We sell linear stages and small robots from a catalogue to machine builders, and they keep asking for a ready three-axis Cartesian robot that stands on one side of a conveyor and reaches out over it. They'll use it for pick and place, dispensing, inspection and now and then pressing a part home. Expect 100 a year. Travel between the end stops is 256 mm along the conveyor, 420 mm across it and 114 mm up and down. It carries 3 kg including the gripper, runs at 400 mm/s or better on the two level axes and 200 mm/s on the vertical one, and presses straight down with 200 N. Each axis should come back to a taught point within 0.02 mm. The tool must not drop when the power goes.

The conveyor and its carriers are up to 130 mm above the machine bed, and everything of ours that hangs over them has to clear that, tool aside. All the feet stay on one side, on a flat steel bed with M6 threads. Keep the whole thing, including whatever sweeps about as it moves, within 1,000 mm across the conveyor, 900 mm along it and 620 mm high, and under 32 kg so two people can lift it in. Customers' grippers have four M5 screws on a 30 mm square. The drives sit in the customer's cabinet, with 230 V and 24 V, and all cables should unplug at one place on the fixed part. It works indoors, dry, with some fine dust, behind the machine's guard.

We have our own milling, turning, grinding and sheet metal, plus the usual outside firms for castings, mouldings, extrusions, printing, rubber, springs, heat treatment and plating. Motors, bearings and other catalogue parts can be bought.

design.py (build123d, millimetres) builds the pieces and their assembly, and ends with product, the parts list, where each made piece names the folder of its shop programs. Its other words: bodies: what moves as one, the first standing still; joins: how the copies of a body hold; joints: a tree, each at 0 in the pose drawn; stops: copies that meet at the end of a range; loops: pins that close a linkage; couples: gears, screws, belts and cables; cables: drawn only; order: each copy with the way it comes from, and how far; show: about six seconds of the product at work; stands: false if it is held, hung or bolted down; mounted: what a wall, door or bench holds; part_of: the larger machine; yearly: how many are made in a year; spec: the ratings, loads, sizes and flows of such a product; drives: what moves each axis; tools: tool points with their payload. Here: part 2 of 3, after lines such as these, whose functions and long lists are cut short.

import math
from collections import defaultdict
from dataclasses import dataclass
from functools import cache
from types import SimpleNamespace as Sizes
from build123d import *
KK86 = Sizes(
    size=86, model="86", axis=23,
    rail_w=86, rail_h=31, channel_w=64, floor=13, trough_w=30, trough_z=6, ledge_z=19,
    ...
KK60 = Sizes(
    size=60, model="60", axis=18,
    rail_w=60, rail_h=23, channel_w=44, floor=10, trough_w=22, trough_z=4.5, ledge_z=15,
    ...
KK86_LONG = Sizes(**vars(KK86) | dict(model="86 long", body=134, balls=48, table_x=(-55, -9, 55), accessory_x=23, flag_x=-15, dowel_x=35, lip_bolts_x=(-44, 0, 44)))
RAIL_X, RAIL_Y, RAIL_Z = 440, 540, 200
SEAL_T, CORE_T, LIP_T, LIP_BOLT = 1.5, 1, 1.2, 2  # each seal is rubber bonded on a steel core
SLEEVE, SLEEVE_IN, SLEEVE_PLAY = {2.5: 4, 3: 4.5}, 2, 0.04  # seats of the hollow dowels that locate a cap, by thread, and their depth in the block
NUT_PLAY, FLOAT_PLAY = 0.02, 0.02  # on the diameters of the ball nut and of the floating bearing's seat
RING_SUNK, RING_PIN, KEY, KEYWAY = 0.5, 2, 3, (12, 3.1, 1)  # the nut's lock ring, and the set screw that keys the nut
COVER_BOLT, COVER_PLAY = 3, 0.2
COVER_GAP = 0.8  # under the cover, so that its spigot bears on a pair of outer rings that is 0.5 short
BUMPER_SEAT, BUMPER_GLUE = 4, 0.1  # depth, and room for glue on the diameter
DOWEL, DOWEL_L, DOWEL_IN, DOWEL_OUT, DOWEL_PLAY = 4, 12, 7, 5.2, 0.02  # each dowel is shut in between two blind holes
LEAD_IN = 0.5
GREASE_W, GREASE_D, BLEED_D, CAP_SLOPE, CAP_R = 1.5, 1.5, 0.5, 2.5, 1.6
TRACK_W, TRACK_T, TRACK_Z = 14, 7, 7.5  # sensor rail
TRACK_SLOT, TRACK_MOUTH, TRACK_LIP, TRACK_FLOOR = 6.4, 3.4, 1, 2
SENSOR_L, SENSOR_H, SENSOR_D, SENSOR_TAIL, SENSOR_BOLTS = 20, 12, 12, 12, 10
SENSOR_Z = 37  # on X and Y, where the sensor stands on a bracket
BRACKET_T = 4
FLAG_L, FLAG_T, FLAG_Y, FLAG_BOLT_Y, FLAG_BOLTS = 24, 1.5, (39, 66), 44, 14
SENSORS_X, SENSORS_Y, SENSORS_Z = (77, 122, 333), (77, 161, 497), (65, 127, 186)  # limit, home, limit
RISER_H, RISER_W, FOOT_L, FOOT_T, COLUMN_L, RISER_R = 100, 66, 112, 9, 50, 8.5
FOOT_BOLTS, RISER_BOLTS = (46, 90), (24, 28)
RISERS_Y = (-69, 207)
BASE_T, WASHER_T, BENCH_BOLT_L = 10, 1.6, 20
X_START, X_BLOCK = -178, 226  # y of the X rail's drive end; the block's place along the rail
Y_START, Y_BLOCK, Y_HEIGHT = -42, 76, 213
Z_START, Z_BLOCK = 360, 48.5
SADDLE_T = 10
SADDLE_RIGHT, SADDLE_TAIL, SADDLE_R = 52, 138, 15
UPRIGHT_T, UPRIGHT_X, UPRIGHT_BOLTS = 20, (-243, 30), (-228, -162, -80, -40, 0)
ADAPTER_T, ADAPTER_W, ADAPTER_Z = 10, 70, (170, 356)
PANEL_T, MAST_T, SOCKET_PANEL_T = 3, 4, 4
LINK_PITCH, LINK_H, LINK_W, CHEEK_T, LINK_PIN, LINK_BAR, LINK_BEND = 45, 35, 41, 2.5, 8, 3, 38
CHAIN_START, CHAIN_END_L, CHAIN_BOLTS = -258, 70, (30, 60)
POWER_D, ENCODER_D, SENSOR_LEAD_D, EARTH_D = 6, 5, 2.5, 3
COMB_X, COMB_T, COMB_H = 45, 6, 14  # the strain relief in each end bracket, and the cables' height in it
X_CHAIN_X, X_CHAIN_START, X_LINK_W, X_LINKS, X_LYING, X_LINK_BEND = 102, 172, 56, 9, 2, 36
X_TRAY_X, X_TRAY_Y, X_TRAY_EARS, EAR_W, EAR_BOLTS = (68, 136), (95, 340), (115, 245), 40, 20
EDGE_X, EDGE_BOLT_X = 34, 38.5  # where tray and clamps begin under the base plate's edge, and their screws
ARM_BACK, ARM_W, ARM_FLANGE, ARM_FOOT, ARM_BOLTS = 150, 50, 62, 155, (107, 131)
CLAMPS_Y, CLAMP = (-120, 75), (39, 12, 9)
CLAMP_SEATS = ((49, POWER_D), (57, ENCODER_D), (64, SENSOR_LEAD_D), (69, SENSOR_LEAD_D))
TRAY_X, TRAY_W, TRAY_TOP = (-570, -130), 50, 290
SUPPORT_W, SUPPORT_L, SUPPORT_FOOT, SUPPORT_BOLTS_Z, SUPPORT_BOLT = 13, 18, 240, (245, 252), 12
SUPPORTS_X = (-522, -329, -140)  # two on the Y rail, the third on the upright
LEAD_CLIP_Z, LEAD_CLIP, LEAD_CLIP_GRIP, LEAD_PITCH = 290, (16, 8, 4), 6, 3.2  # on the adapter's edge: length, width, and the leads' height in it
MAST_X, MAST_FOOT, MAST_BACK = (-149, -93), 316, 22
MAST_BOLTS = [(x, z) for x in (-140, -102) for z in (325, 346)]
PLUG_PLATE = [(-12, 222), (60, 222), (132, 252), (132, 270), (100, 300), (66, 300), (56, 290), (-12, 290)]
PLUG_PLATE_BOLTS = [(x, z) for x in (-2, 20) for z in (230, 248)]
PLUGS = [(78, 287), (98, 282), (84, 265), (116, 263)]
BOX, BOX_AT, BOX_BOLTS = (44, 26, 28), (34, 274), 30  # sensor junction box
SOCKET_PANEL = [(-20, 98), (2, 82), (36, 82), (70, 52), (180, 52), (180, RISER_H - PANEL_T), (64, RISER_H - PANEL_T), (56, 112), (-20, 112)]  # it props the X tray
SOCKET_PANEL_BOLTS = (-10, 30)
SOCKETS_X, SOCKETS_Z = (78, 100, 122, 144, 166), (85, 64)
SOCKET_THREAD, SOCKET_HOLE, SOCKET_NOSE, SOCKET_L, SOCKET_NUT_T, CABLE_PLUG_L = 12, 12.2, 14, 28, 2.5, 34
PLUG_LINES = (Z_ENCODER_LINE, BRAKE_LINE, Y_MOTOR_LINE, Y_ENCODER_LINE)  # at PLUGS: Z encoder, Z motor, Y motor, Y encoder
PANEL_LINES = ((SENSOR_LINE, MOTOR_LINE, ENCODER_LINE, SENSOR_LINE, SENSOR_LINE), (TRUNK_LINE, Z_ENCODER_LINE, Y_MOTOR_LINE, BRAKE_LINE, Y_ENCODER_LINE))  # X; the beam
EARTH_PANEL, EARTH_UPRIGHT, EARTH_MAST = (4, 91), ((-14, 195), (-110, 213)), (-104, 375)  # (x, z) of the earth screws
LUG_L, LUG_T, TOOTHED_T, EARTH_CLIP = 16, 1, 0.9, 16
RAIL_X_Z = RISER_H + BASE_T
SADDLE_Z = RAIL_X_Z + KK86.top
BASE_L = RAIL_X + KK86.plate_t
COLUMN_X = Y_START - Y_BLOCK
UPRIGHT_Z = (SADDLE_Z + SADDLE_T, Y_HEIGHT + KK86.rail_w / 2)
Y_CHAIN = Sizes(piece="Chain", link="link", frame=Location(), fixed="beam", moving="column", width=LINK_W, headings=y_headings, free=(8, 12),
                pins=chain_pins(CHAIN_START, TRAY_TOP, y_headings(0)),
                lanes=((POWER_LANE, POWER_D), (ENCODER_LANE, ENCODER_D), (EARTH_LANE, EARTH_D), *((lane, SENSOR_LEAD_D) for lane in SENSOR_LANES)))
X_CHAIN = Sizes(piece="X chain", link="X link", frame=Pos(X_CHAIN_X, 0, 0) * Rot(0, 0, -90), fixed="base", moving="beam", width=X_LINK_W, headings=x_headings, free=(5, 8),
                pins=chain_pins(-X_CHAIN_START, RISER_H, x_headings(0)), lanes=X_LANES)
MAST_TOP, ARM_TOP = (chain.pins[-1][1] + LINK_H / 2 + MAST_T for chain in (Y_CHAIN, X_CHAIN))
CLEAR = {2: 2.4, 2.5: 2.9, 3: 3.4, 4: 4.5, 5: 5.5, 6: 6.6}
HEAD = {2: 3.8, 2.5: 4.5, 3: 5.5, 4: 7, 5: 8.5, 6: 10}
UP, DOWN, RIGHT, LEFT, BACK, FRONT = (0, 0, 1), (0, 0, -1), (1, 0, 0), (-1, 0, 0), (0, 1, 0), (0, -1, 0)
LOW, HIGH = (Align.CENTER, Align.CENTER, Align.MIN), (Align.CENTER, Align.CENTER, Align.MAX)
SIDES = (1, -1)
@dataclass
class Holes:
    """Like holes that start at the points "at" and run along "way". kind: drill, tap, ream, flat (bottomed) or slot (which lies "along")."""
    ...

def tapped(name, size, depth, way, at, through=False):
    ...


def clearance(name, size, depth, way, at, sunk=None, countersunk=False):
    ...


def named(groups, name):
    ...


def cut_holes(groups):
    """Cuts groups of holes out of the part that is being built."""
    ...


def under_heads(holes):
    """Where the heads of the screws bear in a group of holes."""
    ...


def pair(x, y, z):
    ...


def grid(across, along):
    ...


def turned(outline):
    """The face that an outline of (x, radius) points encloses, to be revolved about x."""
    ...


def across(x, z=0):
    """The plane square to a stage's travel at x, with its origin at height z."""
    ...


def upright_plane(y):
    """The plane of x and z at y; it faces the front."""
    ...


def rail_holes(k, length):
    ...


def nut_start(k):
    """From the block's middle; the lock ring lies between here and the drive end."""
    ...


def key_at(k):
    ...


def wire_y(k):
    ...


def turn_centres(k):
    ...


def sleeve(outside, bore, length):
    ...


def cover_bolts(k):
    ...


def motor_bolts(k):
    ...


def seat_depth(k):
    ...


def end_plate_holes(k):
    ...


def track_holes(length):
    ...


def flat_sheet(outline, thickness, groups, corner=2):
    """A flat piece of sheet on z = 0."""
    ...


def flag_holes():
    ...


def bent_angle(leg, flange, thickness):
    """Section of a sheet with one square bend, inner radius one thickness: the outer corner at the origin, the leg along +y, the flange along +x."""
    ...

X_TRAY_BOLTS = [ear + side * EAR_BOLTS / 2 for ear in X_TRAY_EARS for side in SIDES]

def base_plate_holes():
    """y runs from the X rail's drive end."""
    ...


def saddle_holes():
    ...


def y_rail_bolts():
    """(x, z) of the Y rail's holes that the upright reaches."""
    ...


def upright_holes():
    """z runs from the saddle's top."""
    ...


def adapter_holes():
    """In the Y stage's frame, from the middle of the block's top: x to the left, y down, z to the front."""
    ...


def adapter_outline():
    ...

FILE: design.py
def make_z_adapter():
    with BuildPart() as part:
        extrude(adapter_outline(), amount=ADAPTER_T, dir=UP)
        cut_holes(adapter_holes())
    return part.part


MAST_FLANGE = MAST_BACK + KK86.top


def mast_holes():
    """From the outer corner of the bend, at the left edge."""
    return [clearance("adapter screws", 4, MAST_T, BACK, [(x - MAST_X[0], 0, z - MAST_TOP) for x, z in MAST_BOLTS]),
            tapped("earth screw", 4, MAST_T, BACK, [(EARTH_MAST[0] - MAST_X[0], 0, EARTH_MAST[1] - MAST_TOP)], True),
            clearance("chain screws", 4, MAST_T, DOWN, [(Y_CHAIN.pins[-1][0] + x - MAST_X[0], KK86.top, 0) for x in CHAIN_BOLTS])]


def make_chain_mast():
    with BuildPart() as part:
        extrude(Plane(origin=(0, 0, 0), x_dir=BACK, z_dir=LEFT) * bent_angle(MAST_TOP - MAST_FOOT, MAST_FLANGE, MAST_T), amount=MAST_X[1] - MAST_X[0], dir=RIGHT)
        cut_holes(mast_holes())
    return part.part


def arm_holes():
    """From the outer corner of the bend, at the back edge: x to the front, y to the right."""
    return [clearance("saddle screws", 4, MAST_T, BACK, [(ARM_BACK - y, 0, SADDLE_Z + SADDLE_T / 2 - ARM_TOP) for y in ARM_BOLTS]),
            clearance("chain screws", 4, MAST_T, DOWN, [(ARM_BACK + X_CHAIN.pins[-1][0] + x, X_CHAIN_X - SADDLE_RIGHT, 0) for x in CHAIN_BOLTS])]


def make_x_chain_arm():
    with BuildPart() as part:
        extrude(Plane(origin=(0, 0, 0), x_dir=BACK, z_dir=LEFT) * bent_angle(ARM_TOP - ARM_FOOT, ARM_FLANGE, MAST_T), amount=ARM_W, dir=RIGHT)
        cut_holes(arm_holes())
    return part.part


def x_tray_holes():
    return [clearance("base plate screws", 4, PANEL_T, DOWN, [(EDGE_BOLT_X, y, PANEL_T) for y in X_TRAY_BOLTS]),
            clearance("chain screws", 4, PANEL_T, DOWN, [(X_CHAIN_X, X_CHAIN_START - y, PANEL_T) for y in CHAIN_BOLTS])]


def make_x_chain_tray():
    """It hangs under the base plate by two ears; the far sensor's lead goes down between them."""
    (left, right), (front, back), (near, far) = X_TRAY_X, X_TRAY_Y, X_TRAY_EARS
    outline = [(EDGE_X, front), (right, front), (right, back), (left, back), (left, far + EAR_W / 2), (EDGE_X, far + EAR_W / 2), (EDGE_X, far - EAR_W / 2),
               (left, far - EAR_W / 2), (left, near + EAR_W / 2), (EDGE_X, near + EAR_W / 2)]
    return flat_sheet(outline, PANEL_T, x_tray_holes(), 4)


SUPPORT_TOP = TRAY_TOP - PANEL_T
TRAY_BOLTS = [(SUPPORTS_X[0], SUPPORT_BOLT), (SUPPORTS_X[1], SUPPORT_BOLT), (SUPPORTS_X[2], UPRIGHT_T + PANEL_T - SUPPORT_BOLT)]


def support_holes():
    return [clearance("foot screws", 3, PANEL_T, BACK, [(0, 0, z - SUPPORT_TOP) for z in SUPPORT_BOLTS_Z]), tapped("tray screw", 3, PANEL_T, DOWN, [(0, SUPPORT_BOLT, 0)], True)]


def make_tray_support():
    with BuildPart() as part:
        extrude(Plane(origin=(0, 0, 0), x_dir=BACK, z_dir=LEFT) * bent_angle(SUPPORT_TOP - SUPPORT_FOOT, SUPPORT_L, PANEL_T), amount=SUPPORT_W / 2, both=True)
        cut_holes(support_holes())
    return part.part


def tray_holes():
    return [clearance("support screws", 3, PANEL_T, DOWN, [(x, y, PANEL_T) for x, y in TRAY_BOLTS], countersunk=True),
            clearance("chain screws", 4, PANEL_T, DOWN, [(CHAIN_START + x, 0, PANEL_T) for x in CHAIN_BOLTS])]


def make_chain_tray():
    left, right = TRAY_X
    return flat_sheet([(left, -TRAY_W / 2), (right, -TRAY_W / 2), (right, TRAY_W / 2), (left, TRAY_W / 2)], PANEL_T, tray_holes())


def plug_plate_holes():
    top = lambda points: [(x, z, PANEL_T) for x, z in points]
    return [clearance("upright screws", 4, PANEL_T, DOWN, top(PLUG_PLATE_BOLTS)),
            Holes("sensor trunk", "drill", 12, PANEL_T, DOWN, top([BOX_AT]), True),
            tapped("junction box screws", 3, PANEL_T, DOWN, top([(BOX_AT[0] + side * BOX_BOLTS / 2, BOX_AT[1]) for side in SIDES]), True),
            Holes("sockets", "drill", SOCKET_HOLE, PANEL_T, DOWN, top(PLUGS), True)]  # M12 x 1 circular connectors, IEC 61076-2


def make_plug_plate():
    return flat_sheet(PLUG_PLATE, PANEL_T, plug_plate_holes(), 4)


def socket_panel_holes():
    t = SOCKET_PANEL_T
    return [clearance("base plate screws", 4, t, DOWN, [(x, RISER_H + BASE_T / 2, t) for x in SOCKET_PANEL_BOLTS]),
            tapped("earth screw", 4, t, DOWN, [(*EARTH_PANEL, t)], True),
            Holes("sockets", "drill", SOCKET_HOLE, t, DOWN, [(x, z, t) for z in SOCKETS_Z for x in SOCKETS_X], True)]  # M12 x 1 circular connectors, IEC 61076-2


def make_socket_panel():
    return flat_sheet(SOCKET_PANEL, SOCKET_PANEL_T, socket_panel_holes(), 4)


# ================================================================ bought pieces
SOCKET_AF = {2: 1.5, 2.5: 2, 3: 2.5, 4: 3, 5: 4, 6: 5}


@cache
def make_screw(standard, d, length):
    """ISO 4762 cap, ISO 7380 button, ISO 10642 countersunk or ISO 4026 set screw."""
    r, tip, key = d / 2, min(0.12 * d, 0.6), SOCKET_AF[d]
    if standard == "ISO4762":
        top, head = d, [(r, 0), (HEAD[d] / 2, 0), (HEAD[d] / 2, 0.9 * d), (0.45 * HEAD[d], d)]
    elif standard == "ISO7380":
        top, key, head = 0.55 * d, 0.64 * d, [(r, 0), (0.95 * d, 0), (0.95 * d, 0.08 * d), (0.86 * d, 0.22 * d), (0.42 * d, 0.55 * d)]
    elif standard == "ISO10642":
        top, key, head = 0, 0.66 * d, [(r, -0.62 * d), (1.12 * d, 0)]
    else:
        top, key, head = 0, d / 2, [(r, 0)]
    with BuildPart() as part:
        with BuildSketch(Plane.XZ):
            Polygon((0, -length), (r - tip, -length), (r, tip - length), *head, (0, top), align=None)
        revolve(axis=Axis.Z)
        with BuildSketch(Plane.XY.offset(top)):
            RegularPolygon(key / 2, 6, major_radius=False)
        extrude(amount=-0.4 * d, mode=Mode.SUBTRACT)
    return part.part


def make_washer():
    return sleeve(12, 6.4, WASHER_T)


def make_nut(thread, flats, height):
    with BuildPart() as part:
        with BuildSketch():
            RegularPolygon(flats / 2, 6, major_radius=False)
            Circle(thread / 2, mode=Mode.SUBTRACT)
        extrude(amount=height)
    return part.part


def make_toothed_washer():
    """Drawn as pressed, without its teeth."""
    return sleeve(8, 4.3, TOOTHED_T)


def make_earth_lug():
    """A ring terminal for M4; its barrel points to +x."""
    with BuildPart() as part:
        with BuildSketch():
            Circle(4)
            Rectangle(LUG_L, 4, align=(Align.MIN, Align.CENTER))
            Circle(2.15, mode=Mode.SUBTRACT)
        extrude(amount=LUG_T)
        with BuildSketch(across(LUG_L, 2.5)):
            Circle(2.4)
        extrude(amount=-LUG_L / 2)
    return part.part


def make_dowel():
    with BuildPart() as part:
        Cylinder(DOWEL / 2, DOWEL_L, align=LOW)
        chamfer(part.edges().filter_by(GeomType.CIRCLE), 0.1 * DOWEL)
    return part.part


def make_ball(k):
    with BuildPart() as part:
        Sphere(k.ball / 2)
    return part.part


def make_clip(k):
    groove, outside, thickness = k.clip
    with BuildPart() as part:
        with BuildSketch():
            Circle(outside / 2)
            Circle(groove / 2, mode=Mode.SUBTRACT)
            Rectangle(outside, 0.85 * groove, align=(Align.MIN, Align.CENTER), mode=Mode.SUBTRACT)
        extrude(amount=thickness)
    return part.part


def race(bearing):
    return bearing[0] + 0.32 * (bearing[1] - bearing[0])


def make_inner_ring(bearing):
    return sleeve(race(bearing), bearing[0], bearing[2])


def make_outer_ring(bearing):
    """With its balls and shields, which lie a little below the faces."""
    bore, outside, width = bearing
    land = outside / 2 - 0.16 * (outside - bore)
    with BuildPart() as part:
        with BuildSketch(Plane.XZ):
            Polygon((race(bearing) / 2, 0.3), (land, 0.3), (land, 0), (outside / 2, 0), (outside / 2, width), (land, width), (land, width - 0.3), (race(bearing) / 2, width - 0.3), align=None)
        revolve(axis=Axis.Z)
    return part.part


def locknut_x(k):
    return -seat_depth(k) - k.spacer[1]


def make_ball_screw(k, length):
    """With finished ends: drive stub, lock thread and journal; support journal and clip groove."""
    r, journal, far, stub = k.screw / 2, k.fixed[0] / 2, k.support[0] / 2, k.stub[0] / 2
    thread_end, seat = locknut_x(k) - k.locknut[1] - 0.5, length + 0.5
    groove, end = seat + k.support[2], length + k.plate_t - 0.5
    with BuildPart() as part:
        revolve(turned([(-k.stub[1], 0), (-k.stub[1], stub - LEAD_IN), (-k.stub[1] + LEAD_IN, stub), (thread_end, stub), (thread_end, journal), (-k.spigot, journal),
                        (-k.spigot, race(k.fixed) / 2 - 0.5), (-k.spigot + 1, race(k.fixed) / 2 - 0.5), (-k.spigot + 1, r), (seat - 1, r), (seat - 1, race(k.support) / 2), (seat, race(k.support) / 2), (seat, far), (groove, far),
                        (groove, k.clip[0] / 2), (groove + k.clip[2] + 0.05, k.clip[0] / 2), (groove + k.clip[2] + 0.05, far), (end - LEAD_IN, far), (end, far - LEAD_IN), (end, 0)]), Axis.X)
        track_at, start = r + 0.2 * k.track_r, k.cover_t + k.track_r
        helix = Wire([Edge.make_helix(k.lead, k.lead, track_at)])
        turn = Plane.YZ * Solid.sweep(Face(Wire.make_circle(k.track_r, Plane.XZ.shift_origin((track_at, 0, 0)))), helix, is_frenet=True)
        turns = int((length - start - k.track_r - 1) // k.lead)
        for first in (0, 1):
            add([Pos(start + i * k.lead, 0, 0) * Rot(30, 0, 0) * turn for i in range(first, turns, 2)], mode=Mode.SUBTRACT, clean=False)
    return part.part


def make_ball_nut(k):
    """Its balls and their returns are inside; its keyway looks down."""
    r, (length, width, depth) = (k.nut_d - NUT_PLAY) / 2, KEYWAY
    with BuildPart() as part:
        revolve(turned([(0, k.screw / 2 + 0.05), (0, r), (k.nut_l - LEAD_IN, r), (k.nut_l, r - LEAD_IN), (k.nut_l, k.screw / 2 + 0.05)]), Axis.X)
        with BuildSketch(Plane.XY.offset(-k.nut_d / 2)):
            with Locations((k.nut_l / 2, 0)):
                SlotOverall(length, width)
        extrude(amount=depth, mode=Mode.SUBTRACT)
    return part.part


def nipple_thread(k):
    return CORE_T + k.cap - GREASE_D


def make_nipple(k):
    d, out = k.nipple, k.nipple_out
    with BuildPart() as part:
        Cylinder(d / 2, nipple_thread(k), align=HIGH)
        with BuildSketch():
            RegularPolygon(0.75 * d, 6, major_radius=False)
        extrude(amount=0.35 * out)
        Cylinder(0.4 * d, 0.7 * out, align=LOW)
        with Locations((0, 0, out - 0.55 * d)):
            Sphere(0.55 * d)
        Cylinder(0.15 * d, 4 * out, mode=Mode.SUBTRACT)
    return part.part


def clamp_seats(k):
    """Where the heads of a coupling's two clamp screws bear; x runs from its screw end, with the motor toward -x."""
    _, length, hub = k.coupling
    return [(-x, *k.clamp_at) for x in (hub / 2, length - hub / 2)]


def coupling_holes(k):
    r, size = k.coupling[0] / 2, k.clamp_bolt[0]
    return [Holes("clamp screws", "drill", CLEAR[size], r, DOWN, [(x, y, r) for x, y, _ in clamp_seats(k)], True, (HEAD[size] + 0.5, r - k.clamp_at[1])),
            tapped("clamp threads", size, 0.7 * r, DOWN, [(x, y, -0.5) for x, y, _ in clamp_seats(k)], True)]


def make_coupling(k):
    """Two slit clamp hubs, two disc packs and a middle ring."""
    d, length, hub = k.coupling
    r, pack, free = d / 2, 1.5, k.shaft[0] / 2 + 0.5
    with BuildPart() as part:
        rim = [(-x, y) for at in (hub, length - hub - pack) for x, y in ((at, r), (at, r - 2), (at + pack, r - 2), (at + pack, r))]
        revolve(turned([(0, k.stub[0] / 2), (0, r - LEAD_IN), (-LEAD_IN, r), *rim, (LEAD_IN - length, r), (-length, r - LEAD_IN), (-length, k.shaft[0] / 2),
                        (hub - length, k.shaft[0] / 2), (hub - length, free), (-hub, free), (-hub, k.stub[0] / 2)]), Axis.X)
        with Locations(*[(x, r / 2, 0) for x, _, _ in clamp_seats(k)]):
            Box(hub, r + 1, 1, mode=Mode.SUBTRACT)
        cut_holes(coupling_holes(k))
    return part.part


# AC servo motors. x = 0 is the flange's face
MOTOR_60 = Sizes(k=KK86, stator=87, length=124, flute=19.5, core=30, room=46, disc=104)
MOTOR_40 = Sizes(k=KK60, stator=67, length=132, flute=12.3, core=18, room=30, disc=118, band=75, brake=104)
MOTOR_LEADS_60 = [(-90, -38, -side * 5.5) for side in SIDES]  # power, encoder
OUTLET_BLOCK, CAP_SCREWS = (28, 16, 22), (50, 28)  # on the cap of the 60 mm motor
MOTOR_LEADS_40 = [(-89, 24, -5), (-108, 24, 5)]


def motor_section(m):
    """A square with a flute in each corner for the flange screws."""
    frame = m.k.frame
    with BuildSketch() as section:
        Rectangle(frame, frame)
        with Locations(*grid(2 * m.flute + frame, 2 * m.flute + frame)):
            RectangleRounded(frame, frame, HEAD[m.k.motor_bolt] / 2 + 0.5, mode=Mode.SUBTRACT)
        chamfer([v for v in section.vertices() if max(abs(v.X), abs(v.Y)) > frame / 2 - 0.01], 1)
    return section.sketch


def motor_length(m, start, end, room, floor=0, shaft=True):
    """A length of the body from x = -start to -end, hollow but for a floor at its rear."""
    extrude(across(-start) * motor_section(m), amount=end - start, dir=LEFT)
    extrude(across(-start) * Face(Wire.make_circle(room / 2)), amount=end - start - floor, dir=LEFT, mode=Mode.SUBTRACT)
    if floor and shaft:
        extrude(across(-start) * Face(Wire.make_circle(m.k.shaft[0] / 2 + 0.03)), amount=end - start, dir=LEFT, mode=Mode.SUBTRACT)


def make_motor_flange(m):
    k = m.k
    with BuildPart() as part:
        with BuildSketch(Plane.YZ):
            RectangleRounded(k.frame, k.frame, 3)
            with Locations(*motor_bolts(k)):
                Circle(CLEAR[k.motor_bolt] / 2, mode=Mode.SUBTRACT)
        extrude(amount=-k.motor_flange)
        with BuildSketch(Plane.YZ):
            Circle(k.pilot / 2 - 0.01)
        extrude(amount=2.5)
        Cylinder(k.shaft[0] / 2 + 0.03, k.frame, rotation=(0, 90, 0), mode=Mode.SUBTRACT)
    return part.part


def make_motor_stator(m):
    with BuildPart() as part:
        motor_length(m, m.k.motor_flange, m.stator, m.core + 1, 6)
        if m is MOTOR_40:
            with Locations((-58, 24, 3)):
                Box(18, 8, 16)  # cover of the winding's terminals
    return part.part


def make_motor_rotor(m):
    """Shaft, magnets and the encoder's code disc; on Z the brake's disc too."""
    r, core = m.k.shaft[0] / 2, m.core / 2
    disc = lambda x, radius, t: [(-x, r), (-x, radius), (-x - t, radius), (-x - t, r)]
    with BuildPart() as part:
        revolve(turned([(m.k.shaft[1], 0), (m.k.shaft[1], r - LEAD_IN), (m.k.shaft[1] - LEAD_IN, r), *disc(m.k.motor_flange + 4, core, m.stator - m.k.motor_flange - 14),
                        *(disc(m.band + 2, m.room / 2 - 2, 2) if m is MOTOR_40 else []), *disc(m.disc, m.room / 2 - 4, 1), (-m.disc - 2, r), (-m.disc - 2, 0)]), Axis.X)
    return part.part


def make_motor_cap(m):
    """Over the encoder, with its seam and screws, and the outlets of the power and encoder leads."""
    with BuildPart() as part:
        motor_length(m, m.band if m is MOTOR_40 else m.stator, m.length, m.room, 3, shaft=False)
        for end in (0, -1):
            chamfer(part.faces().sort_by(Axis.X)[end].outer_wire().edges(), 0.4)
        if m is MOTOR_40:
            with Locations(*[Plane(origin=point, z_dir=FRONT) for point in MOTOR_LEADS_40]):
                Cylinder(4.5, 4, align=LOW)
        else:
            front, (length, height, width) = MOTOR_LEADS_60[0][0] - 4, OUTLET_BLOCK
            with BuildSketch(across(front)):
                with Locations((-m.k.frame / 2 + 1, 0)):
                    RectangleRounded(height, width, 2, align=(Align.MAX, Align.CENTER))
            extrude(amount=-length)
            with Locations(*[Plane(origin=point, z_dir=RIGHT) for point in MOTOR_LEADS_60]):
                Cylinder(4.5, 4, align=HIGH)
            with Locations(*[Plane(origin=(front - length / 2 + side * length / 3, 1 - m.k.frame / 2 - height, 0), z_dir=FRONT) for side in SIDES]):
                Cylinder(2.75, 1.5, align=LOW)
            with BuildSketch(across(-m.length)):
                with Locations(*grid(*CAP_SCREWS)):
                    Circle(3)
                    Circle(2.5, mode=Mode.SUBTRACT)
                    RegularPolygon(1.25, 6, major_radius=False)
            extrude(amount=2, mode=Mode.SUBTRACT)
    return part.part


def make_encoder_board(m):
    with BuildPart() as part:
        with BuildSketch(across(-m.disc - 3.5)):
            Circle(m.room / 2)
        extrude(amount=-1.6)
        with Locations((-m.disc - 2.6, 0, m.room / 2 - 7)):
            Box(1.8, 6, 4)  # read head
    return part.part


def make_motor_band():
    with BuildPart() as part:
        motor_length(MOTOR_40, MOTOR_40.stator, MOTOR_40.band, KK60.shaft[0] + 2)
    return part.part


def make_brake():
    """Coil, springs and armature plate; the rotor's disc turns between it and the band."""
    m = MOTOR_40
    with BuildPart() as part:
        revolve(turned([(-m.band - 4.2, 6), (-m.band - 4.2, m.room / 2), (-m.brake, m.room / 2), (-m.brake, 6)]), Axis.X)
    return part.part


def make_sensor():
    """It stands on z = 0 and senses toward +y; the lead leaves toward -x."""
    with BuildPart() as part:
        Box(SENSOR_L, SENSOR_D, SENSOR_H, align=LOW)
        chamfer(part.edges().filter_by(Axis.Z), 1)
        with BuildSketch(across(-SENSOR_L / 2, SENSOR_H / 2)):
            RectangleRounded(8, 8, 2)
        extrude(amount=-SENSOR_TAIL)
        with GridLocations(SENSOR_BOLTS, 0, 2, 1):
            Cylinder(CLEAR[3] / 2, SENSOR_H, align=LOW, mode=Mode.SUBTRACT)
    return part.part


def slot_nut_holes():
    return [tapped("screws", 3, 3, DOWN, [(side * SENSOR_BOLTS / 2, 0, 0) for side in SIDES], True)]


def make_slot_nut():
    with BuildPart() as part:
        Box(SENSOR_L, TRACK_SLOT - 0.4, 3, align=HIGH)
        cut_holes(slot_nut_holes())
    return part.part


def link_cheek(pin, other, disc):
    """A cheek that is round about one pin, and hollow about the other for the next link's disc. The notch lets the chain bend toward -y."""
    r, way = LINK_H / 2, math.copysign(1, pin - other)
    with BuildSketch() as cheek:
        with Locations(((pin + other) / 2, 0)):
            Rectangle(LINK_PITCH, LINK_H)
        if disc:
            with Locations((pin, 0)):
                Circle(r)
        with Locations((other, 0)):
            Circle(r + 0.3, mode=Mode.SUBTRACT)
        notch = math.tan(math.radians(LINK_BEND + 2))
        Polygon((other, 0), (other, -r - 1), (other + way * (r + 1) * notch, -r - 1), align=None, mode=Mode.SUBTRACT)
        Polygon((other, 0), (other, r + 1), (other + way * 6, r + 1), align=None, mode=Mode.SUBTRACT)
    return cheek.sketch


def cheeks(c, sketch, outer):
    """Extrudes a sketch into the outer or the inner pair of a link's cheeks."""
    for side in SIDES:
        extrude(Plane.XY.offset(side * (c.width / 2 - (0 if outer else CHEEK_T))) * sketch, amount=CHEEK_T, dir=(0, 0, -side))


def link_pins(c, x):
    cheeks(c, Pos(x, 0) * Face(Wire.make_circle(LINK_PIN / 2)), True)


def link_eyes(c):
    Cylinder(LINK_PIN / 2 + 0.1, c.width, mode=Mode.SUBTRACT)


def make_chain_link(c):
    """From its eye at the origin to its pins at x = pitch; z runs across, and +y is the outside of the loop."""
    with BuildPart() as part:
        cheeks(c, link_cheek(0, LINK_PITCH, True), True)
        cheeks(c, link_cheek(LINK_PITCH, 0, True), False)
        link_pins(c, LINK_PITCH)
        link_eyes(c)
        for side, length in ((1, 20), (-1, 12)):
            with Locations((LINK_PITCH / 2, side * (LINK_H - LINK_BAR) / 2)):
                Box(length, LINK_BAR, c.width - 4 * CHEEK_T)
    return part.part


def make_chain_end(c, moving):
    """An end bracket, in a link's frame about its pin: cheeks that slope down to a foot on the outside of the loop, and a comb that grips the cables."""
    way, r = (1 if moving else -1), LINK_H / 2
    with BuildPart() as part:
        with BuildSketch(mode=Mode.PRIVATE) as cheek:
            Circle(r)
            Polygon((0, r), (0, -r), (way * 10, -r), (way * 50, r - 12), (way * CHAIN_END_L, r - 7), (way * CHAIN_END_L, r), align=None)
        cheeks(c, cheek.sketch, moving)
        if moving:
            link_eyes(c)
        else:
            link_pins(c, 0)
        with Locations((way * (CHAIN_END_L + 22) / 2, r - LINK_BAR / 2)):
            Box(CHAIN_END_L - 22, LINK_BAR, c.width - CHEEK_T * (2 if moving else 4))
        with BuildSketch(across(way * COMB_X)):
            with Locations((r, 0)):
                Rectangle(COMB_H + 2, c.width - 4 * CHEEK_T, align=(Align.MAX, Align.CENTER))
            for lane, d in c.lanes:
                with Locations((r - COMB_H - 2, -lane)):
                    SlotCenterToCenter(4, d, mode=Mode.SUBTRACT)
        extrude(amount=COMB_T / 2, both=True)
        cut_holes([clearance("screws", 4, LINK_BAR, FRONT, [(way * x, r, 0) for x in CHAIN_BOLTS])])
    return part.part


def mating_face(line, play):
    """The room inside a socket, with its keys and pins left standing; less the play, it is the plug's insert."""
    with BuildSketch() as face:
        Circle(4.2 - play)
        for angle in line.keys:
            with PolarLocations(4.2, 1, angle):
                Rectangle(1.6 + 2 * play, 1 + 2 * play, mode=Mode.SUBTRACT)
        with PolarLocations(2.5, line.poles):
            Circle(line.pin / 2 + play, mode=Mode.SUBTRACT)
    return face.sketch


def make_socket(line):
    """A panel connector with its moulded lead-out; the thread points to -z."""
    with BuildPart() as part:
        Cylinder(SOCKET_THREAD / 2, SOCKET_NOSE, align=HIGH)
        with BuildSketch():
            RegularPolygon(7.5, 6, major_radius=False)
        extrude(amount=4)
        Cylinder(7, SOCKET_L - 8, align=LOW)
        with Locations((0, 0, SOCKET_L - 8)):
            Cone(6, 4, 8, align=LOW)
        extrude(Plane.XY.offset(-SOCKET_NOSE) * mating_face(line, 0), amount=PLUG_GRIP, dir=UP, mode=Mode.SUBTRACT)
    return part.part


PLUG_GRIP = 7


def make_cable_plug(line):
    """Lies as its socket does, with its mouth at z = 0; the cable leaves toward -z."""
    with BuildPart() as part:
        Cylinder(7.5, CABLE_PLUG_L - 8, align=HIGH)
        with Locations((0, 0, 8 - CABLE_PLUG_L)):
            Cone(4, 6, 8, align=HIGH)
        Cylinder(SOCKET_THREAD / 2, PLUG_GRIP, align=HIGH, mode=Mode.SUBTRACT)
        extrude(Plane.XY.offset(-PLUG_GRIP) * mating_face(line, 0.1), amount=PLUG_GRIP - 1, dir=UP)
    return part.part


LEAD_PLUG_L, LEAD_PLUG, ENCODER_LEAD_PLUG = 48, (15, 11), (15, 15)  # two and three rows of three poles


def make_lead_plug(width, height):
    """A keyed plug and its receptacle, latched together, on a motor's short lead."""
    with BuildPart() as part:
        Box(LEAD_PLUG_L, width - 2, height - 2)
        with Locations((-LEAD_PLUG_L / 10, 0, 0)):
            Box(0.55 * LEAD_PLUG_L, width, height)
        with Locations((LEAD_PLUG_L / 10, 0, height / 2 + 0.5)):
            Box(14, 4, 3)
    return part.part


BOX_INLETS = [(-BOX[0] / 2 - 5, y, z) for y in (-7, 7) for z in (6, 13, 20)]


def make_junction_box():
    """Six sensor inlets on its left, and the trunk's outlet through the plate behind it."""
    length, height, width = BOX
    with BuildPart() as part:
        Box(length, width, height, align=LOW)
        chamfer(part.faces().sort_by(Axis.Z)[-1].edges(), 1.5)
        with Locations(*[Plane(origin=point, z_dir=RIGHT) for point in BOX_INLETS]):
            Cylinder(3, 5, align=LOW)
        Cylinder(5, 10, align=HIGH)
        cut_holes([clearance("screws", 3, height, DOWN, [(side * BOX_BOLTS / 2, 0, height) for side in SIDES], sunk=height - 7)])
    return part.part


def make_cable_clip():
    with BuildPart() as part:
        Box(10, 12, 1.5, align=LOW)
        with BuildSketch(across(0, 6)):
            RectangleRounded(7, 10, 2)
            Circle(2, mode=Mode.SUBTRACT)
        extrude(amount=1.5, both=True)
    return part.part


def make_lead_clip():
    """For two sensor leads side by side, which run along x."""
    length, width, height = LEAD_CLIP
    with BuildPart() as part:
        Box(length, width, 1.5, align=LOW)
        with BuildSketch(across(0, height)):
            RectangleRounded(width, 6, 1.5)
            SlotCenterToCenter(LEAD_PITCH, SENSOR_LEAD_D, mode=Mode.SUBTRACT)
        extrude(amount=LEAD_CLIP_GRIP / 2, both=True)
    return part.part


def make_cable_clamp():
    """Hangs under z = 0 by one screw; the cables snap into its slots from below."""
    length, width, height = CLAMP
    with BuildPart() as part:
        with BuildSketch(Plane.XZ):
            with Locations((EDGE_X, 0)):
                Rectangle(length, height, align=(Align.MIN, Align.MAX))
            for x, d in CLAMP_SEATS:
                with Locations((x, -height / 2)):
                    Circle(d / 2, mode=Mode.SUBTRACT)
                    Rectangle(0.75 * d, height, align=HIGH[1:], mode=Mode.SUBTRACT)
        extrude(amount=width / 2, both=True)
        cut_holes([clearance("screw", 4, height, DOWN, [(EDGE_BOLT_X, 0, 0)])])
    return part.part


def make_cable_tie(width, height):
    """Round a flat bundle that runs along z; its head looks to +y."""
    with BuildPart() as part:
        with BuildSketch():
            SlotOverall(width + 2, height + 2)
            SlotOverall(width, height, mode=Mode.SUBTRACT)
        extrude(amount=1.8, both=True)
        with Locations((0, height / 2 + 3, 0)):
            Box(6, 5, 6)
    return part.part


# ================================================================ where everything goes, and in what order
BENCH = Pos(0, 0, BENCH_BOLT_L - FOOT_T - WASHER_T)  # heights count from the bench's top, into which the foot bolts reach
at = defaultdict(list)  # each piece's places
bodies = defaultdict(list, base=[])
pieces, joins, joints, loops, couples, drives, stops, cables, order = {}, [], [], [], [], [], [], [], []


def on_bench(point):
    return [round(v, 2) + 0 for v in Vector(point) + BENCH.position]


def put(piece, body, place):
    """Adds a copy of a piece to a body, and gives its name."""
    at[piece].append(BENCH * place)
    bodies[body].append(name := f"{piece}-{len(at[piece])}")
    return name


def facing(point, way):
    """The place at a point whose z axis is "way"."""
    return Plane(origin=point, z_dir=way).location


def world(frame, point):
    return [round(v, 3) + 0 for v in (frame * Pos(*point)).position]


def heading_of(frame, way):
    return [round(v, 6) + 0 for v in (frame * Pos(*way)).position - frame.position]


def step(steps, names, frame, way, travel):
    steps.append({"put": [names] if isinstance(names, str) else list(names), "from": heading_of(frame, way), "travel": travel})


def group(name, steps, frame, way, travel):
    order.append({"group": name, "steps": steps})
    step(order, "@" + name, frame, way, travel)


SCREW_NAMES = {"ISO4762": "Cap screw", "ISO7380": "Button screw", "ISO10642": "Countersunk screw", "ISO4026": "Set screw"}


def screws(steps, body, frame, d, length, points, way, standard="ISO4762"):
    """Screws whose heads bear at the points, and look along "way"."""
    piece = f"{SCREW_NAMES[standard]} M{d}x{length}"
    pieces[piece] = {"bought": f"{standard} M{d}x{length}"}
    names = [put(piece, body, frame * facing(point, way)) for point in points]
    if steps is not None:
        step(steps, names, frame, way, length + 12)
    return names


def fit_dowels(steps, body, holder, frame, groups):
    """Two dowels, pressed into each pair of tight dowel holes. The piece that goes over them has a hole and a slot, both a slip fit."""
    for holes in (g for g in groups if g.name == "dowels"):
        out = tuple(-Vector(holes.way))
        pins = [put("Dowel 4", body, frame * facing(Vector(point) + Vector(holes.way) * DOWEL_IN, out)) for point in holes.at]
        step(steps, pins, frame, out, 20)
        joins.extend([pin, holder, "press"] for pin in pins)


def block_length(k):
    return k.body + 2 * (k.cap + CORE_T + SEAL_T)


def ball_circuit(k):
    """(x, y) of the balls in one circuit, evenly spread over load row, far turn, return and near turn."""
    turn = k.ball_return / 2
    bend = k.ball * math.pi / (2 * math.asin(k.ball / k.ball_return))  # a turn's length, in balls that touch
    for i in range(k.balls):
        lap, along = divmod(2 * (k.body + bend) * (i + 0.5) / k.balls + k.body / 2, k.body + bend)
        way, angle = (-1) ** lap, math.pi * max(along - k.body, 0) / bend
        yield way * (min(along, k.body) - k.body / 2 + turn * math.sin(angle)), k.ball_at[0] - turn + way * turn * math.cos(angle)

def fit_block(s):
    """Built aside and slid into the rail, whose grooves are eased at their ends. The grade of ball is picked to the gauged rail and block."""
    k, frame, end = s.k, s.frame * Pos(s.block, 0, 0), s.k.body / 2
    faces = {way: frame * Rot(0, 0, 90 - 90 * way) * Pos(end, 0, 0) for way in SIDES}
    middle = k.ball_at[0] - k.ball_return / 2

    def load(steps, chosen, place, way, travel):
        """The balls go in one by one, the deepest first."""
        seats = [frame * Pos(x, side * y, k.ball_at[1]) for x, y in ball_circuit(k) for side in SIDES if chosen(x, y, side)]
        for seat in sorted(seats, key=lambda seat: round(seat.position.dot(Vector(heading_of(place, way))), 2)):
            step(steps, put(f"Guide ball {k.size}", s.moving, seat), place, way, travel)

    caps = {}
    for way, face in faces.items():
        caps[way] = put(f"End cap {k.size}", s.moving, face)
        steps = [{"put": [caps[way]]}]
        load(steps, lambda x, y, side: way * x > end, face, LEFT, 15)
        step(steps, [put(f"Return guide {k.size}", s.moving, face * Pos(*centre)) for centre in turn_centres(k)], face, LEFT, 15)
        order.append({"group": f"{caps[way]} with its turns", "steps": steps})
    s.carriage = put(f"Block {k.model}", s.moving, frame)
    steps = [{"put": [s.carriage]}]
    s.screw, s.nut = put(f"{s.name} ball screw", s.spin, s.frame * Pos(0, 0, k.axis)), put(f"{s.name} ball nut", s.moving, frame * Pos(nut_start(k), 0, k.axis))
    step(steps, [s.screw, s.nut], frame, LEFT, s.length + 40)
    screws(steps, s.moving, frame, KEY, k.key_l, [(key_at(k), 0, k.axis - k.nut_d / 2 + KEYWAY[2] - k.key_l)], DOWN, "ISO4026")
    step(steps, put(f"Lock ring {k.size}", s.moving, frame * facing((nut_start(k), 0, k.axis), LEFT)), frame, LEFT, s.length)
    load(steps, lambda x, y, side: abs(x) <= end and y < middle, frame, RIGHT, k.body + 10)
    for way, face in faces.items():
        step(steps, [put(f"Cap sleeve {k.size}", s.moving, face * facing(point, RIGHT)) for point in pair(-SLEEVE_IN, *k.cap_bolt_at)], face, RIGHT, 20)
        step(steps, f"@{caps[way]} with its turns", face, RIGHT, s.length)
    for row in SIDES:
        flank = frame * Rot(0, 0, 90 - 90 * row)
        load(steps, lambda x, y, side: abs(x) <= end and y > middle and side == row, flank, BACK, 15)
        step(steps, put(f"Retainer {k.model}", s.moving, flank * Pos(0, wire_y(k), k.ball_at[1])), flank, BACK, 15)
    s.buffers = {}
    for way, face in faces.items():
        core = put("Z flag" if (k.size, way) == (60, 1) else f"End seal core {k.size}", s.moving, face * across(k.cap).location)
        s.buffers[way] = put(f"End seal {k.size}", s.moving, face * across(k.cap + CORE_T).location)
        bond(steps, core, s.buffers[way], face, RIGHT, s.length)
        if way == 1:
            step(steps, put(f"Grease nipple {k.size}", s.moving, face * facing((k.cap + CORE_T, 0, k.nipple_z), RIGHT)), face, RIGHT, 20)
        else:
            screws(steps, s.moving, face, k.nipple, k.plug_l, [(k.cap, 0, k.nipple_z)], RIGHT, "ISO4026")
        screws(steps, s.moving, face, k.cap_bolt, k.cap_bolt_l, pair(k.cap + CORE_T, *k.cap_bolt_at), RIGHT, "ISO7380")
    for side in SIDES:
        flank = frame * Rot(0, 0, 90 - 90 * side) * Pos(0, k.top_w / 2, 0)
        core = put(f"Side seal core {k.model}", s.moving, flank * upright_plane(CORE_T).location)
        bond(steps, core, put(f"Side seal {k.model}", s.moving, flank), flank, BACK, 15)
        screws(steps, s.moving, flank, LIP_BOLT, 5, [(x, CORE_T, k.lip_bolt_z) for x in k.lip_bolts_x], BACK)
    group(f"{s.name} block", steps, frame, RIGHT, s.length + 80)


def bond(steps, core, seal, frame, way, travel):
    """A seal is glued to its core aside, and the two go on as one."""
    pair_steps = [{"put": [core]}]
    step(pair_steps, seal, frame, way, 10)
    joins.append([seal, core, "glue"])
    order.append({"group": f"{seal} on its core", "steps": pair_steps})
    step(steps, f"@{seal} on its core", frame, way, travel)


def fit_bearing(s, steps, kind, x, way):
    rings = [put(f"{kind} bearing {s.k.size} {part} ring", body, s.frame * facing((x, 0, s.k.axis), RIGHT)) for part, body in (("inner", s.spin), ("outer", s.fixed))]
    step(steps, rings, s.frame, way, 30)
    return rings


def fit_bumpers(s, steps, holder, x, way):
    names = [put(f"Bumper {s.k.size}", s.fixed, s.frame * facing(point, way)) for point in pair(x - way[0] * BUMPER_SEAT, *s.k.bumper_at)]
    step(steps, names, s.frame, way, 20)
    joins.extend([name, holder, "glue"] for name in names)
    return names[0]


def fit_ends(s):
    """The fixed bearing pair in the drive housing, the floating bearing in the end plate, and the bumpers.

    Housing and end plate float on their screws: the block is run up to each, so that the nut centres it, and then the screws are tightened."""
    k, frame, steps = s.k, s.frame, []
    case = put(f"Housing {k.size}", s.fixed, frame)
    steps.append({"put": [case]})
    for i in (0, 1):
        fit_bearing(s, steps, "Fixed", i * k.fixed[2] - seat_depth(k), RIGHT)
    step(steps, put(f"Bearing cover {k.size}", s.fixed, frame * Pos(COVER_GAP, 0, k.axis)), frame, RIGHT, 20)
    screws(steps, s.fixed, frame, COVER_BOLT, k.cover_bolt_l, [(COVER_GAP + k.cover_t, y, z) for y, z in cover_bolts(k)], RIGHT, "ISO7380")
    near = fit_bumpers(s, steps, case, 0, RIGHT)
    group(f"{s.name} housing", steps, frame, LEFT, 80)
    length = k.wall + 9
    for name, side in zip(screws(None, s.fixed, frame, k.end_bolt, length, pair(-k.wall, *k.end_bolt_at), LEFT), SIDES):
        inward = k.window_w / 2 - k.window_r - 2 - k.end_bolt_at[0]  # it comes in by the coupling's window
        order.append({"put": [name], "path": [heading_of(frame, move) for move in ((-length - 1, 0, 0), (0, side * inward, 0), (0, 0, k.housing_z[1]))]})
    step(order, put(f"Spacer {k.size}", s.spin, frame * facing((locknut_x(k), 0, k.axis), RIGHT)), frame, LEFT, 80)
    nut_frame = frame * Plane(origin=(locknut_x(k), 0, k.axis), x_dir=UP, z_dir=LEFT).location
    step(order, put(f"Lock nut {k.size}", s.spin, nut_frame), frame, LEFT, 80)
    grub = 4 if k.size == 86 else 3
    screws(order, s.spin, nut_frame, 3, grub, [(k.fixed[0] / 2 + grub, 0, k.locknut[1] / 2)], RIGHT, "ISO4026")
    seat = s.length + 0.5
    fit_bearing(s, order, "Support", seat, RIGHT)
    clip = put(f"Clip {k.size}", s.spin, frame * Plane(origin=(seat + k.support[2], 0, k.axis), x_dir=DOWN, z_dir=RIGHT).location)
    step(order, clip, frame, UP, 20)
    joins.append([clip, s.screw, "snap"])
    plate = put(f"End plate {k.size}", s.fixed, frame * Pos(s.length, 0, 0))
    steps = [{"put": [plate]}]
    far = fit_bumpers(s, steps, plate, s.length, LEFT)
    group(f"{s.name} end plate", steps, frame, RIGHT, 30)
    screws(order, s.fixed, frame * Pos(s.length, 0, 0), k.end_bolt, 16 if k.size == 86 else 14, under_heads(named(end_plate_holes(k), "rail screws")), RIGHT)
    reach = block_length(k) / 2 + k.bumper[1]
    s.travel = (reach - s.block, s.length - reach - s.block)
    s.ends = ([s.buffers[-1], near], [s.buffers[1], far])


def fit_motor(s):
    k, frame = s.k, s.frame * Pos(0, 0, s.k.axis)
    hubs, face = frame * Pos(-k.coupling_x, 0, 0), frame * Pos(-k.housing_l - k.motor_plate, 0, 0)
    coupling = put(f"Coupling {k.size}", s.spin, hubs)
    step(order, coupling, frame, LEFT, 70)
    if k.motor_plate:
        step(order, put("Motor plate", s.fixed, face), frame, LEFT, 20)
    parts = {part: put(f"Motor {k.frame} {part}", s.spin if part == "rotor" else s.fixed, face)
             for part in ("flange", "stator", "rotor", "cap", "encoder board", *(("band", "brake") if k.size == 60 else ()))}
    step(order, parts.values(), frame, LEFT, 45)
    screws(order, s.fixed, face, k.motor_bolt, 20 if k.size == 86 else 25, [(-k.motor_flange, y, z) for y, z in motor_bolts(k)], LEFT)
    screws(order, s.spin, hubs, *k.clamp_bolt, clamp_seats(k), UP)
    joins.extend([coupling, shaft, "clamp"] for shaft in (s.screw, parts["rotor"]))
    s.stator, s.rotor, s.motor = parts["stator"], parts["rotor"], face


def fit_sensors(s):
    """Two limit switches and a home switch, on nuts that slide in the sensor rail."""
    k = s.k
    track = s.frame * Plane(origin=(0, -k.rail_w / 2, TRACK_Z), x_dir=RIGHT, z_dir=FRONT).location
    steps = [{"put": [put(f"{s.name} sensor rail", s.fixed, track)]}]
    step(steps, [put("Slot nut", s.fixed, track * Pos(x, 0, TRACK_T - TRACK_LIP)) for x in s.sensors], track, RIGHT, s.length)
    group(f"{s.name} sensor rail", steps, track, UP, 20)
    screws(order, s.fixed, track, 3, 8, under_heads(track_holes(s.length)[0]), UP)
    two = lambda z: [(side * SENSOR_BOLTS / 2, 0, z) for side in SIDES]
    s.leads = []
    for x in s.sensors:
        seat = track * Pos(x, 0, TRACK_T)
        if k.size == 86:
            step(order, put("Sensor bracket", s.fixed, seat), seat, UP, 15)
            screws(order, s.fixed, seat, 3, 8, two(BRACKET_T), UP)
            seat = seat * Pos(0, SENSOR_Z - TRACK_Z, BRACKET_T)
        body = seat * Pos(0, 0, SENSOR_H) * Rot(0, 180, 0) if s.name == "X" else seat  # on X the leads leave toward the sockets
        step(order, put("Sensor", s.fixed, body), seat, UP, 15)
        screws(order, s.fixed, seat, 3, 16, two(SENSOR_H), UP)
        s.leads.append(Vector(world(body, (-SENSOR_L / 2 - SENSOR_TAIL, 0, SENSOR_H / 2))))


def fit_flag(steps, s):
    frame = s.frame * Pos(s.block + s.k.flag_x, 0, s.k.top - FLAG_T)
    step(steps, put("Flag", s.moving, frame), frame, DOWN, 15)
    screws(steps, s.moving, frame, 3, 6, [(x, y, 0) for x, y, _ in flag_holes()[0].at], DOWN, "ISO7380")


def fit_stage(s, rail_bolt_length, held=None):
    """The rail goes on first, since the block covers some of its screws; "held": how many of its holes are used."""
    k = s.k
    s.spin = f"{s.name} screw"
    s.rail = put(f"{s.name} rail", s.fixed, s.frame)
    step(order, s.rail, s.frame, UP, 30)
    screws(order, s.fixed, s.frame, k.rail_bolt, rail_bolt_length, under_heads(rail_holes(k, s.length)[0])[:held], UP)
    fit_block(s)
    fit_ends(s)
    fit_motor(s)
    fit_sensors(s)
    way, centre = [s.sense * v + 0 for v in heading_of(s.frame, RIGHT)], world(BENCH * s.frame, (s.block, 0, k.axis))
    joints.append({"name": s.name, "type": "slide", "on": s.fixed, "moves": s.moving, "at": centre, "axis": way, "range": sorted(s.sense * v for v in s.travel)})
    joints.append({"name": s.spin, "type": "hinge", "on": s.fixed, "moves": s.spin, "at": world(BENCH * s.frame, (-k.spigot - k.fixed[2], 0, k.axis)), "axis": way})
    couples.append({"follows": s.spin, "drive": s.name, "ratio": -360 / k.lead, "between": [s.screw, s.nut], "unit": True})
    stops.extend({"joint": s.name, "at": s.sense * v, "between": between} for v, between in zip(s.travel, s.ends))
    thrust = lambda torque: round(2 * math.pi * torque * 1000 * SCREW_EFFICIENCY / k.lead)
    drives.append({"joint": s.name, "by": [s.stator, s.rotor], "rated": thrust(s.torque[0]), "peak": thrust(s.torque[1]), "speed": MOTOR_RPM * k.lead / 60, "brake": k.size == 60})


MOTOR_RPM, SCREW_EFFICIENCY = 3000, 0.9
HERE = Location()
X = Sizes(name="X", k=KK86_LONG, length=RAIL_X, block=X_BLOCK, sensors=SENSORS_X, fixed="base", moving="beam", sense=1, torque=(1.27, 3.8),
          frame=Plane(origin=(0, X_START, RAIL_X_Z), x_dir=BACK, z_dir=UP).location)
Y = Sizes(name="Y", k=KK86, length=RAIL_Y, block=Y_BLOCK, sensors=SENSORS_Y, fixed="beam", moving="column", sense=-1, torque=(1.27, 3.8),
          frame=Plane(origin=(Y_START, 0, Y_HEIGHT), x_dir=LEFT, z_dir=FRONT).location)
Z = Sizes(name="Z", k=KK60, length=RAIL_Z, block=Z_BLOCK, sensors=SENSORS_Z, fixed="column", moving="slide", sense=-1, torque=(0.32, 0.95),
          frame=Plane(origin=(COLUMN_X, -KK86.top - ADAPTER_T, Z_START), x_dir=DOWN, z_dir=FRONT).location)

# Risers, base plate and the X stage. The overhang lies outside the feet, so they are bolted down first.
# Every screw that goes into a tapped hole in metal, but the earth screws, is set with threadlocker
order.append({"put": [put("Riser", "base", Pos(0, y, 0)) for y in RISERS_Y]})
foot_bolts = [(x, riser + y, FOOT_T) for riser in RISERS_Y for x, y in grid(*FOOT_BOLTS)]
step(order, [put("Washer M6", "base", Pos(*point)) for point in foot_bolts], HERE, UP, 20)
bench_bolts = [put("Bench screw", "base", Pos(x, y, z + WASHER_T)) for x, y, z in foot_bolts]
step(order, bench_bolts, HERE, UP, 30)
base_frame = Pos(0, X_START, RISER_H)
base_plate = put("Base plate", "base", base_frame)
base_steps = [{"put": [base_plate]}]
fit_dowels(base_steps, "base", base_plate, base_frame, base_plate_holes())
step(base_steps, put("X chain tray", "base", Pos(0, 0, RISER_H - PANEL_T)), HERE, DOWN, 20)
screws(base_steps, "base", HERE, 4, 10, [(EDGE_BOLT_X, y, RISER_H - PANEL_T) for y in X_TRAY_BOLTS], DOWN)
step(base_steps, [put("Cable clamp", "base", Pos(0, y, RISER_H)) for y in CLAMPS_Y], HERE, DOWN, 20)
screws(base_steps, "base", HERE, 4, 16, [(EDGE_BOLT_X, y, RISER_H - CLAMP[2]) for y in CLAMPS_Y], DOWN)
group("base plate", base_steps, HERE, UP, 30)
screws(order, "base", base_frame, 6, 14, under_heads(named(base_plate_holes(), "riser screws")), UP)
fit_stage(X, 16)

# Saddle and upright, and the Y stage
saddle_frame = Pos(0, 0, SADDLE_Z)
upright = put("Upright", "beam", Pos(0, 0, UPRIGHT_Z[0]))
saddle_steps = [{"put": [upright]}]
fit_dowels(saddle_steps, "beam", upright, Pos(0, 0, UPRIGHT_Z[0]), upright_holes())
step(saddle_steps, saddle := put("Saddle", "beam", saddle_frame), HERE, DOWN, 20)
screws(saddle_steps, "beam", saddle_frame, 6, 16, under_heads(named(saddle_holes(), "upright screws")), DOWN)
fit_dowels(saddle_steps, "beam", saddle, saddle_frame, saddle_holes())
fit_flag(saddle_steps, X)
group("saddle", saddle_steps, HERE, UP, 30)
screws(order, "beam", saddle_frame, 6, 16, under_heads(named(saddle_holes(), "block screws")), UP)
fit_stage(Y, 20, len(y_rail_bolts()))

# Adapter and mast, and the Z stage
adapter_frame, mast_frame = Y.frame * Pos(Y_BLOCK, 0, KK86.top), Pos(MAST_X[0], -KK86.top, MAST_TOP)
adapter = put("Z adapter", "column", adapter_frame)
adapter_steps = [{"put": [adapter]}]
fit_dowels(adapter_steps, "column", adapter, adapter_frame, adapter_holes())
fit_flag(adapter_steps, Y)
group("adapter", adapter_steps, HERE, FRONT, 30)
screws(order, "column", adapter_frame, 6, 14, under_heads(named(adapter_holes(), "block screws")), UP)
fit_stage(Z, 14)
# The clip keeps the leads of the two lower Z sensors out of the way of the Y sensors
lead_clip_frame = Plane(origin=(COLUMN_X - ADAPTER_W / 2, -KK86.top - ADAPTER_T / 2, LEAD_CLIP_Z), x_dir=UP, z_dir=LEFT).location
step(order, lead_clip := put("Lead clip", "column", lead_clip_frame), HERE, LEFT, 15)
joins.append([lead_clip, adapter, "glue"])


def link_bends(c, rolled):
    """The angle at each link's eye, when this many more links have rolled down onto the tray."""
    headings = [180, *c.headings(rolled)]
    return [a - b for a, b in zip(headings, headings[1:])]


def link_bodies(c):
    return [f"{c.link} {i + 1}" for i in range(len(c.pins) - 1)]


def link_moves(c, rolled):
    bends = enumerate(zip(link_bodies(c), link_bends(c, rolled), link_bends(c, 0)), 1)
    return {body: now - drawn for i, (body, now, drawn) in bends if i not in c.free}


def traverse(y, x):
    return {"move": {"X": 2 * LINK_PITCH * x, "Y": -2 * LINK_PITCH * y, **link_moves(Y_CHAIN, y), **link_moves(X_CHAIN, x)}, "seconds": 0.4, "steady": True}


def fit_chain(c, carrier, carrier_frame, carrier_bolts, way):
    """The fixed end is bolted to its tray, and the moving end under the flange of its carrier, whose screws look along "way"."""
    place = lambda pin, heading: c.frame * Pos(pin[0], 0, pin[1]) * Rot(0, -heading, 0) * Rot(90, 0, 0)
    (start, low), (end, high), links = c.pins[0], c.pins[-1], link_bodies(c)
    tray, flange = low - LINK_H / 2, high + LINK_H / 2
    step(order, put(f"{c.piece} fixed end", c.fixed, place(c.pins[0], 180)), HERE, UP, 40)
    step(order, screws(None, c.fixed, c.frame, 4, 12, [(start + x, 0, tray + LINK_BAR) for x in CHAIN_BOLTS], UP, "ISO7380"), HERE, UP, 50)
    step(order, [put("Self-locking nut M4", c.fixed, c.frame * facing((start + x, 0, tray - PANEL_T), DOWN)) for x in CHAIN_BOLTS], HERE, DOWN, 10)
    rest = [*[put(f"{c.piece} link", body, place(pin, heading)) for body, pin, heading in zip(links, c.pins, c.headings(0))], put(f"{c.piece} moving end", c.moving, place(c.pins[-1], 0))]
    order.extend({"put": [link], "in_place": "opened"} for link in rest)
    step(order, put(carrier, c.moving, carrier_frame), HERE, UP, 200)
    screws(order, c.moving, HERE, 4, 12, carrier_bolts, way)
    screws(order, c.moving, c.frame, 4, 14, [(end + x, 0, flange + MAST_T) for x in CHAIN_BOLTS], UP, "ISO7380")
    step(order, [put("Self-locking nut M4", c.moving, c.frame * facing((end + x, 0, flange - LINK_BAR), DOWN)) for x in CHAIN_BOLTS], HERE, DOWN, 45)
    pin_line = lambda pin: {"at": on_bench(world(c.frame, (pin[0], 0, pin[1]))), "axis": heading_of(c.frame, BACK)}
    for body, before, pin, bend in zip(links, [c.fixed, *links], c.pins, link_bends(c, 0)):
        joints.append({"name": body, "type": "hinge", "on": before, "moves": body, **pin_line(pin), "range": [-bend, LINK_BEND - bend], "limp": True})
    loops.append({"between": [links[-1], c.moving], **pin_line(c.pins[-1])})  # the links' stops against bending back are not drawn


# Tray and the Y chain
for x, on_rail in zip(SUPPORTS_X, (True, True, False)):
    place = Pos(x, 0, SUPPORT_TOP) if on_rail else Pos(x, UPRIGHT_T + PANEL_T, SUPPORT_TOP) * Rot(0, 0, 180)
    step(order, put("Tray support", "beam", place), HERE, BACK, 30)
    screws(order, "beam", HERE, 3, 8, [(x, PANEL_T + (0 if on_rail else UPRIGHT_T), z) for z in SUPPORT_BOLTS_Z], BACK)
cable_clip = put("Cable clip", "beam", Pos(-301, -TRACK_Z, UPRIGHT_Z[1] + TRACK_T))
step(order, cable_clip, HERE, UP, 15)
joins.append([cable_clip, "Y sensor rail-1", "glue"])
step(order, put("Chain tray", "beam", Pos(0, 0, SUPPORT_TOP)), HERE, UP, 20)
screws(order, "beam", HERE, 3, 6, [(x, y, TRAY_TOP) for x, y in TRAY_BOLTS], UP, "ISO10642")
fit_chain(Y_CHAIN, "Chain mast", mast_frame, [(x, MAST_T - KK86.top, z) for x, z in MAST_BOLTS], BACK)


def fit_sockets(steps, body, points, lines, thickness):
    """Sockets whose leads leave to the front, and their nuts on the back of the sheet."""
    step(steps, [put(line.socket, body, facing(point, FRONT)) for point, line in zip(points, lines)], HERE, FRONT, 20)
    step(steps, [put("Socket nut", body, facing((x, y + thickness, z), BACK)) for x, y, z in points], HERE, BACK, 20)


def fit_earth(body, holder, point, y, way, screw_length):
    """A lug on a toothed washer and a screw of its own, on a face that looks back, and a clip that relieves it; gives the wire's way out through both."""
    seat = Plane(origin=(point[0], y, point[1]), x_dir=way, z_dir=BACK).location
    step(order, put("Toothed washer", body, seat), seat, UP, 10)
    step(order, put("Earth lug", body, seat * Pos(0, 0, TOOTHED_T)), seat, UP, 10)
    screws(order, body, seat, 4, screw_length, [(0, 0, TOOTHED_T + LUG_T)], UP)
    step(order, clip := put("Cable clip", body, seat * Pos(LUG_L + EARTH_CLIP, 0, 0)), seat, UP, 15)
    joins.append([clip, holder, "glue"])
    return [(body, world(seat, place), way) for place in ((LUG_L, 0, TOOTHED_T + 2.5), (LUG_L + EARTH_CLIP, 0, 6))]


def backward(way):
    return [(body, point, tuple(-Vector(direction))) for body, point, direction in reversed(way)]


# Plugs on the beam, and the sockets on the base where the cabinet's cables come in
plate_frame, panel_y = upright_plane(UPRIGHT_T + PANEL_T).location, X_START + BASE_L
box_frame = plate_frame * Pos(*BOX_AT, PANEL_T)
plug_steps = [{"put": [put("Plug plate", "beam", plate_frame)]}]
step(plug_steps, put("Junction box", "beam", box_frame), HERE, FRONT, 30)
screws(plug_steps, "beam", box_frame, 3, 10, [(side * BOX_BOLTS / 2, 0, 7) for side in SIDES], UP)
fit_sockets(plug_steps, "beam", [(x, UPRIGHT_T, z) for x, z in PLUGS], PLUG_LINES, PANEL_T)
group("plug plate", plug_steps, HERE, BACK, 60)
screws(order, "beam", HERE, 4, 10, [(x, UPRIGHT_T + PANEL_T, z) for x, z in PLUG_PLATE_BOLTS], BACK)
plug_y = UPRIGHT_T + SOCKET_NOSE - PLUG_GRIP
step(order, [put(line.plug, "beam", facing((x, plug_y, z), FRONT)) for (x, z), line in zip(PLUGS, PLUG_LINES)], HERE, BACK, 20)
panel_back = panel_y + SOCKET_PANEL_T
panel_steps = [{"put": [put("Socket panel", "base", upright_plane(panel_back).location)]}]
for z, lines in zip(SOCKETS_Z, PANEL_LINES):
    fit_sockets(panel_steps, "base", [(x, panel_y, z) for x in SOCKETS_X], lines, SOCKET_PANEL_T)
group("socket panel", panel_steps, HERE, BACK, 60)
screws(order, "base", HERE, 4, 12, [(x, panel_back, RISER_H + BASE_T / 2) for x in SOCKET_PANEL_BOLTS], BACK)
fit_chain(X_CHAIN, "X chain arm", Pos(SADDLE_RIGHT, ARM_BACK, ARM_TOP) * Rot(0, 0, -90), [(SADDLE_RIGHT + MAST_T, y, SADDLE_Z + SADDLE_T / 2) for y in ARM_BOLTS], RIGHT)
earth_base = fit_earth("base", "Socket panel-1", EARTH_PANEL, panel_back, RIGHT, 6)
earth_in, earth_out = (fit_earth("beam", upright, point, UPRIGHT_T, way, 8) for point, way in zip(EARTH_UPRIGHT, (RIGHT, UP)))
earth_column = fit_earth("column", "Chain mast-1", EARTH_MAST, MAST_T - KK86.top, UP, 6)
LEAD_PLUG_SLOPE = 50
lead_plugs = [Pos(*point) * Rot(0, LEAD_PLUG_SLOPE, 0) for point in ((-59, -65, 480), (-48, -82, 488))]  # power and brake; encoder
step(order, [put(piece, "column", place) for piece, place in zip(("Lead plug", "Encoder lead plug"), lead_plugs)], HERE, RIGHT, 30)
LEAD_TIE_AT, LEAD_TIE_WAY, TRAY_TIE_X = (-17, -45, 443), (0, 1, -0.2), -178
for piece, body, place in (("Lead tie", "column", Plane(origin=LEAD_TIE_AT, x_dir=RIGHT, z_dir=LEAD_TIE_WAY).location),
                           ("Cable tie", "beam", Pos(0, -1, 0) * across(TRAY_TIE_X, TRAY_TOP + COMB_H).location)):
    order.append({"put": [put(piece, body, place)], "in_place": "tied"})


def cable(d, *way, finish="black rubber"):
    """A cable through (body, point) or (body, point, direction); where none is given, it runs from the point before to the one after."""
    points = [Vector(w[1]) for w in way]
    through = []
    for i, w in enumerate(way):
        direction = Vector(w[2]) if len(w) > 2 else (points[i] - points[i - 1]).normalized() + (points[i + 1] - points[i]).normalized()
        through.append([w[0], on_bench(points[i]), [round(v, 3) for v in direction.normalized()]])
    cables.append({"d": d, "finish": finish, "through": through})


def in_chain(c, lane):
    """The way through a chain, from the comb of its moving end to that of its fixed end."""
    (start, low), (end, high), aside = c.pins[0], c.pins[-1], LINK_H / 2 - COMB_H
    middles = [(body, ((a[0] + b[0]) / 2, (a[1] + b[1]) / 2), (a[0] - b[0], 0, a[1] - b[1])) for body, a, b in zip(link_bodies(c), c.pins, c.pins[1:])]
    way = [(c.moving, (end + COMB_X + COMB_T, high + aside), LEFT), *middles[::-1], (c.fixed, (start + COMB_X + COMB_T, low - aside), RIGHT)]
    return [(body, world(c.frame, (x, lane, z)), heading_of(c.frame, direction)) for body, (x, z), direction in way]


def in_clamps(seat, clamps=CLAMPS_Y):
    return [("base", (CLAMP_SEATS[seat][0], y + side * CLAMP[1] / 2, RISER_H - CLAMP[2] / 2), BACK) for y in clamps for side in (-1, 1)]
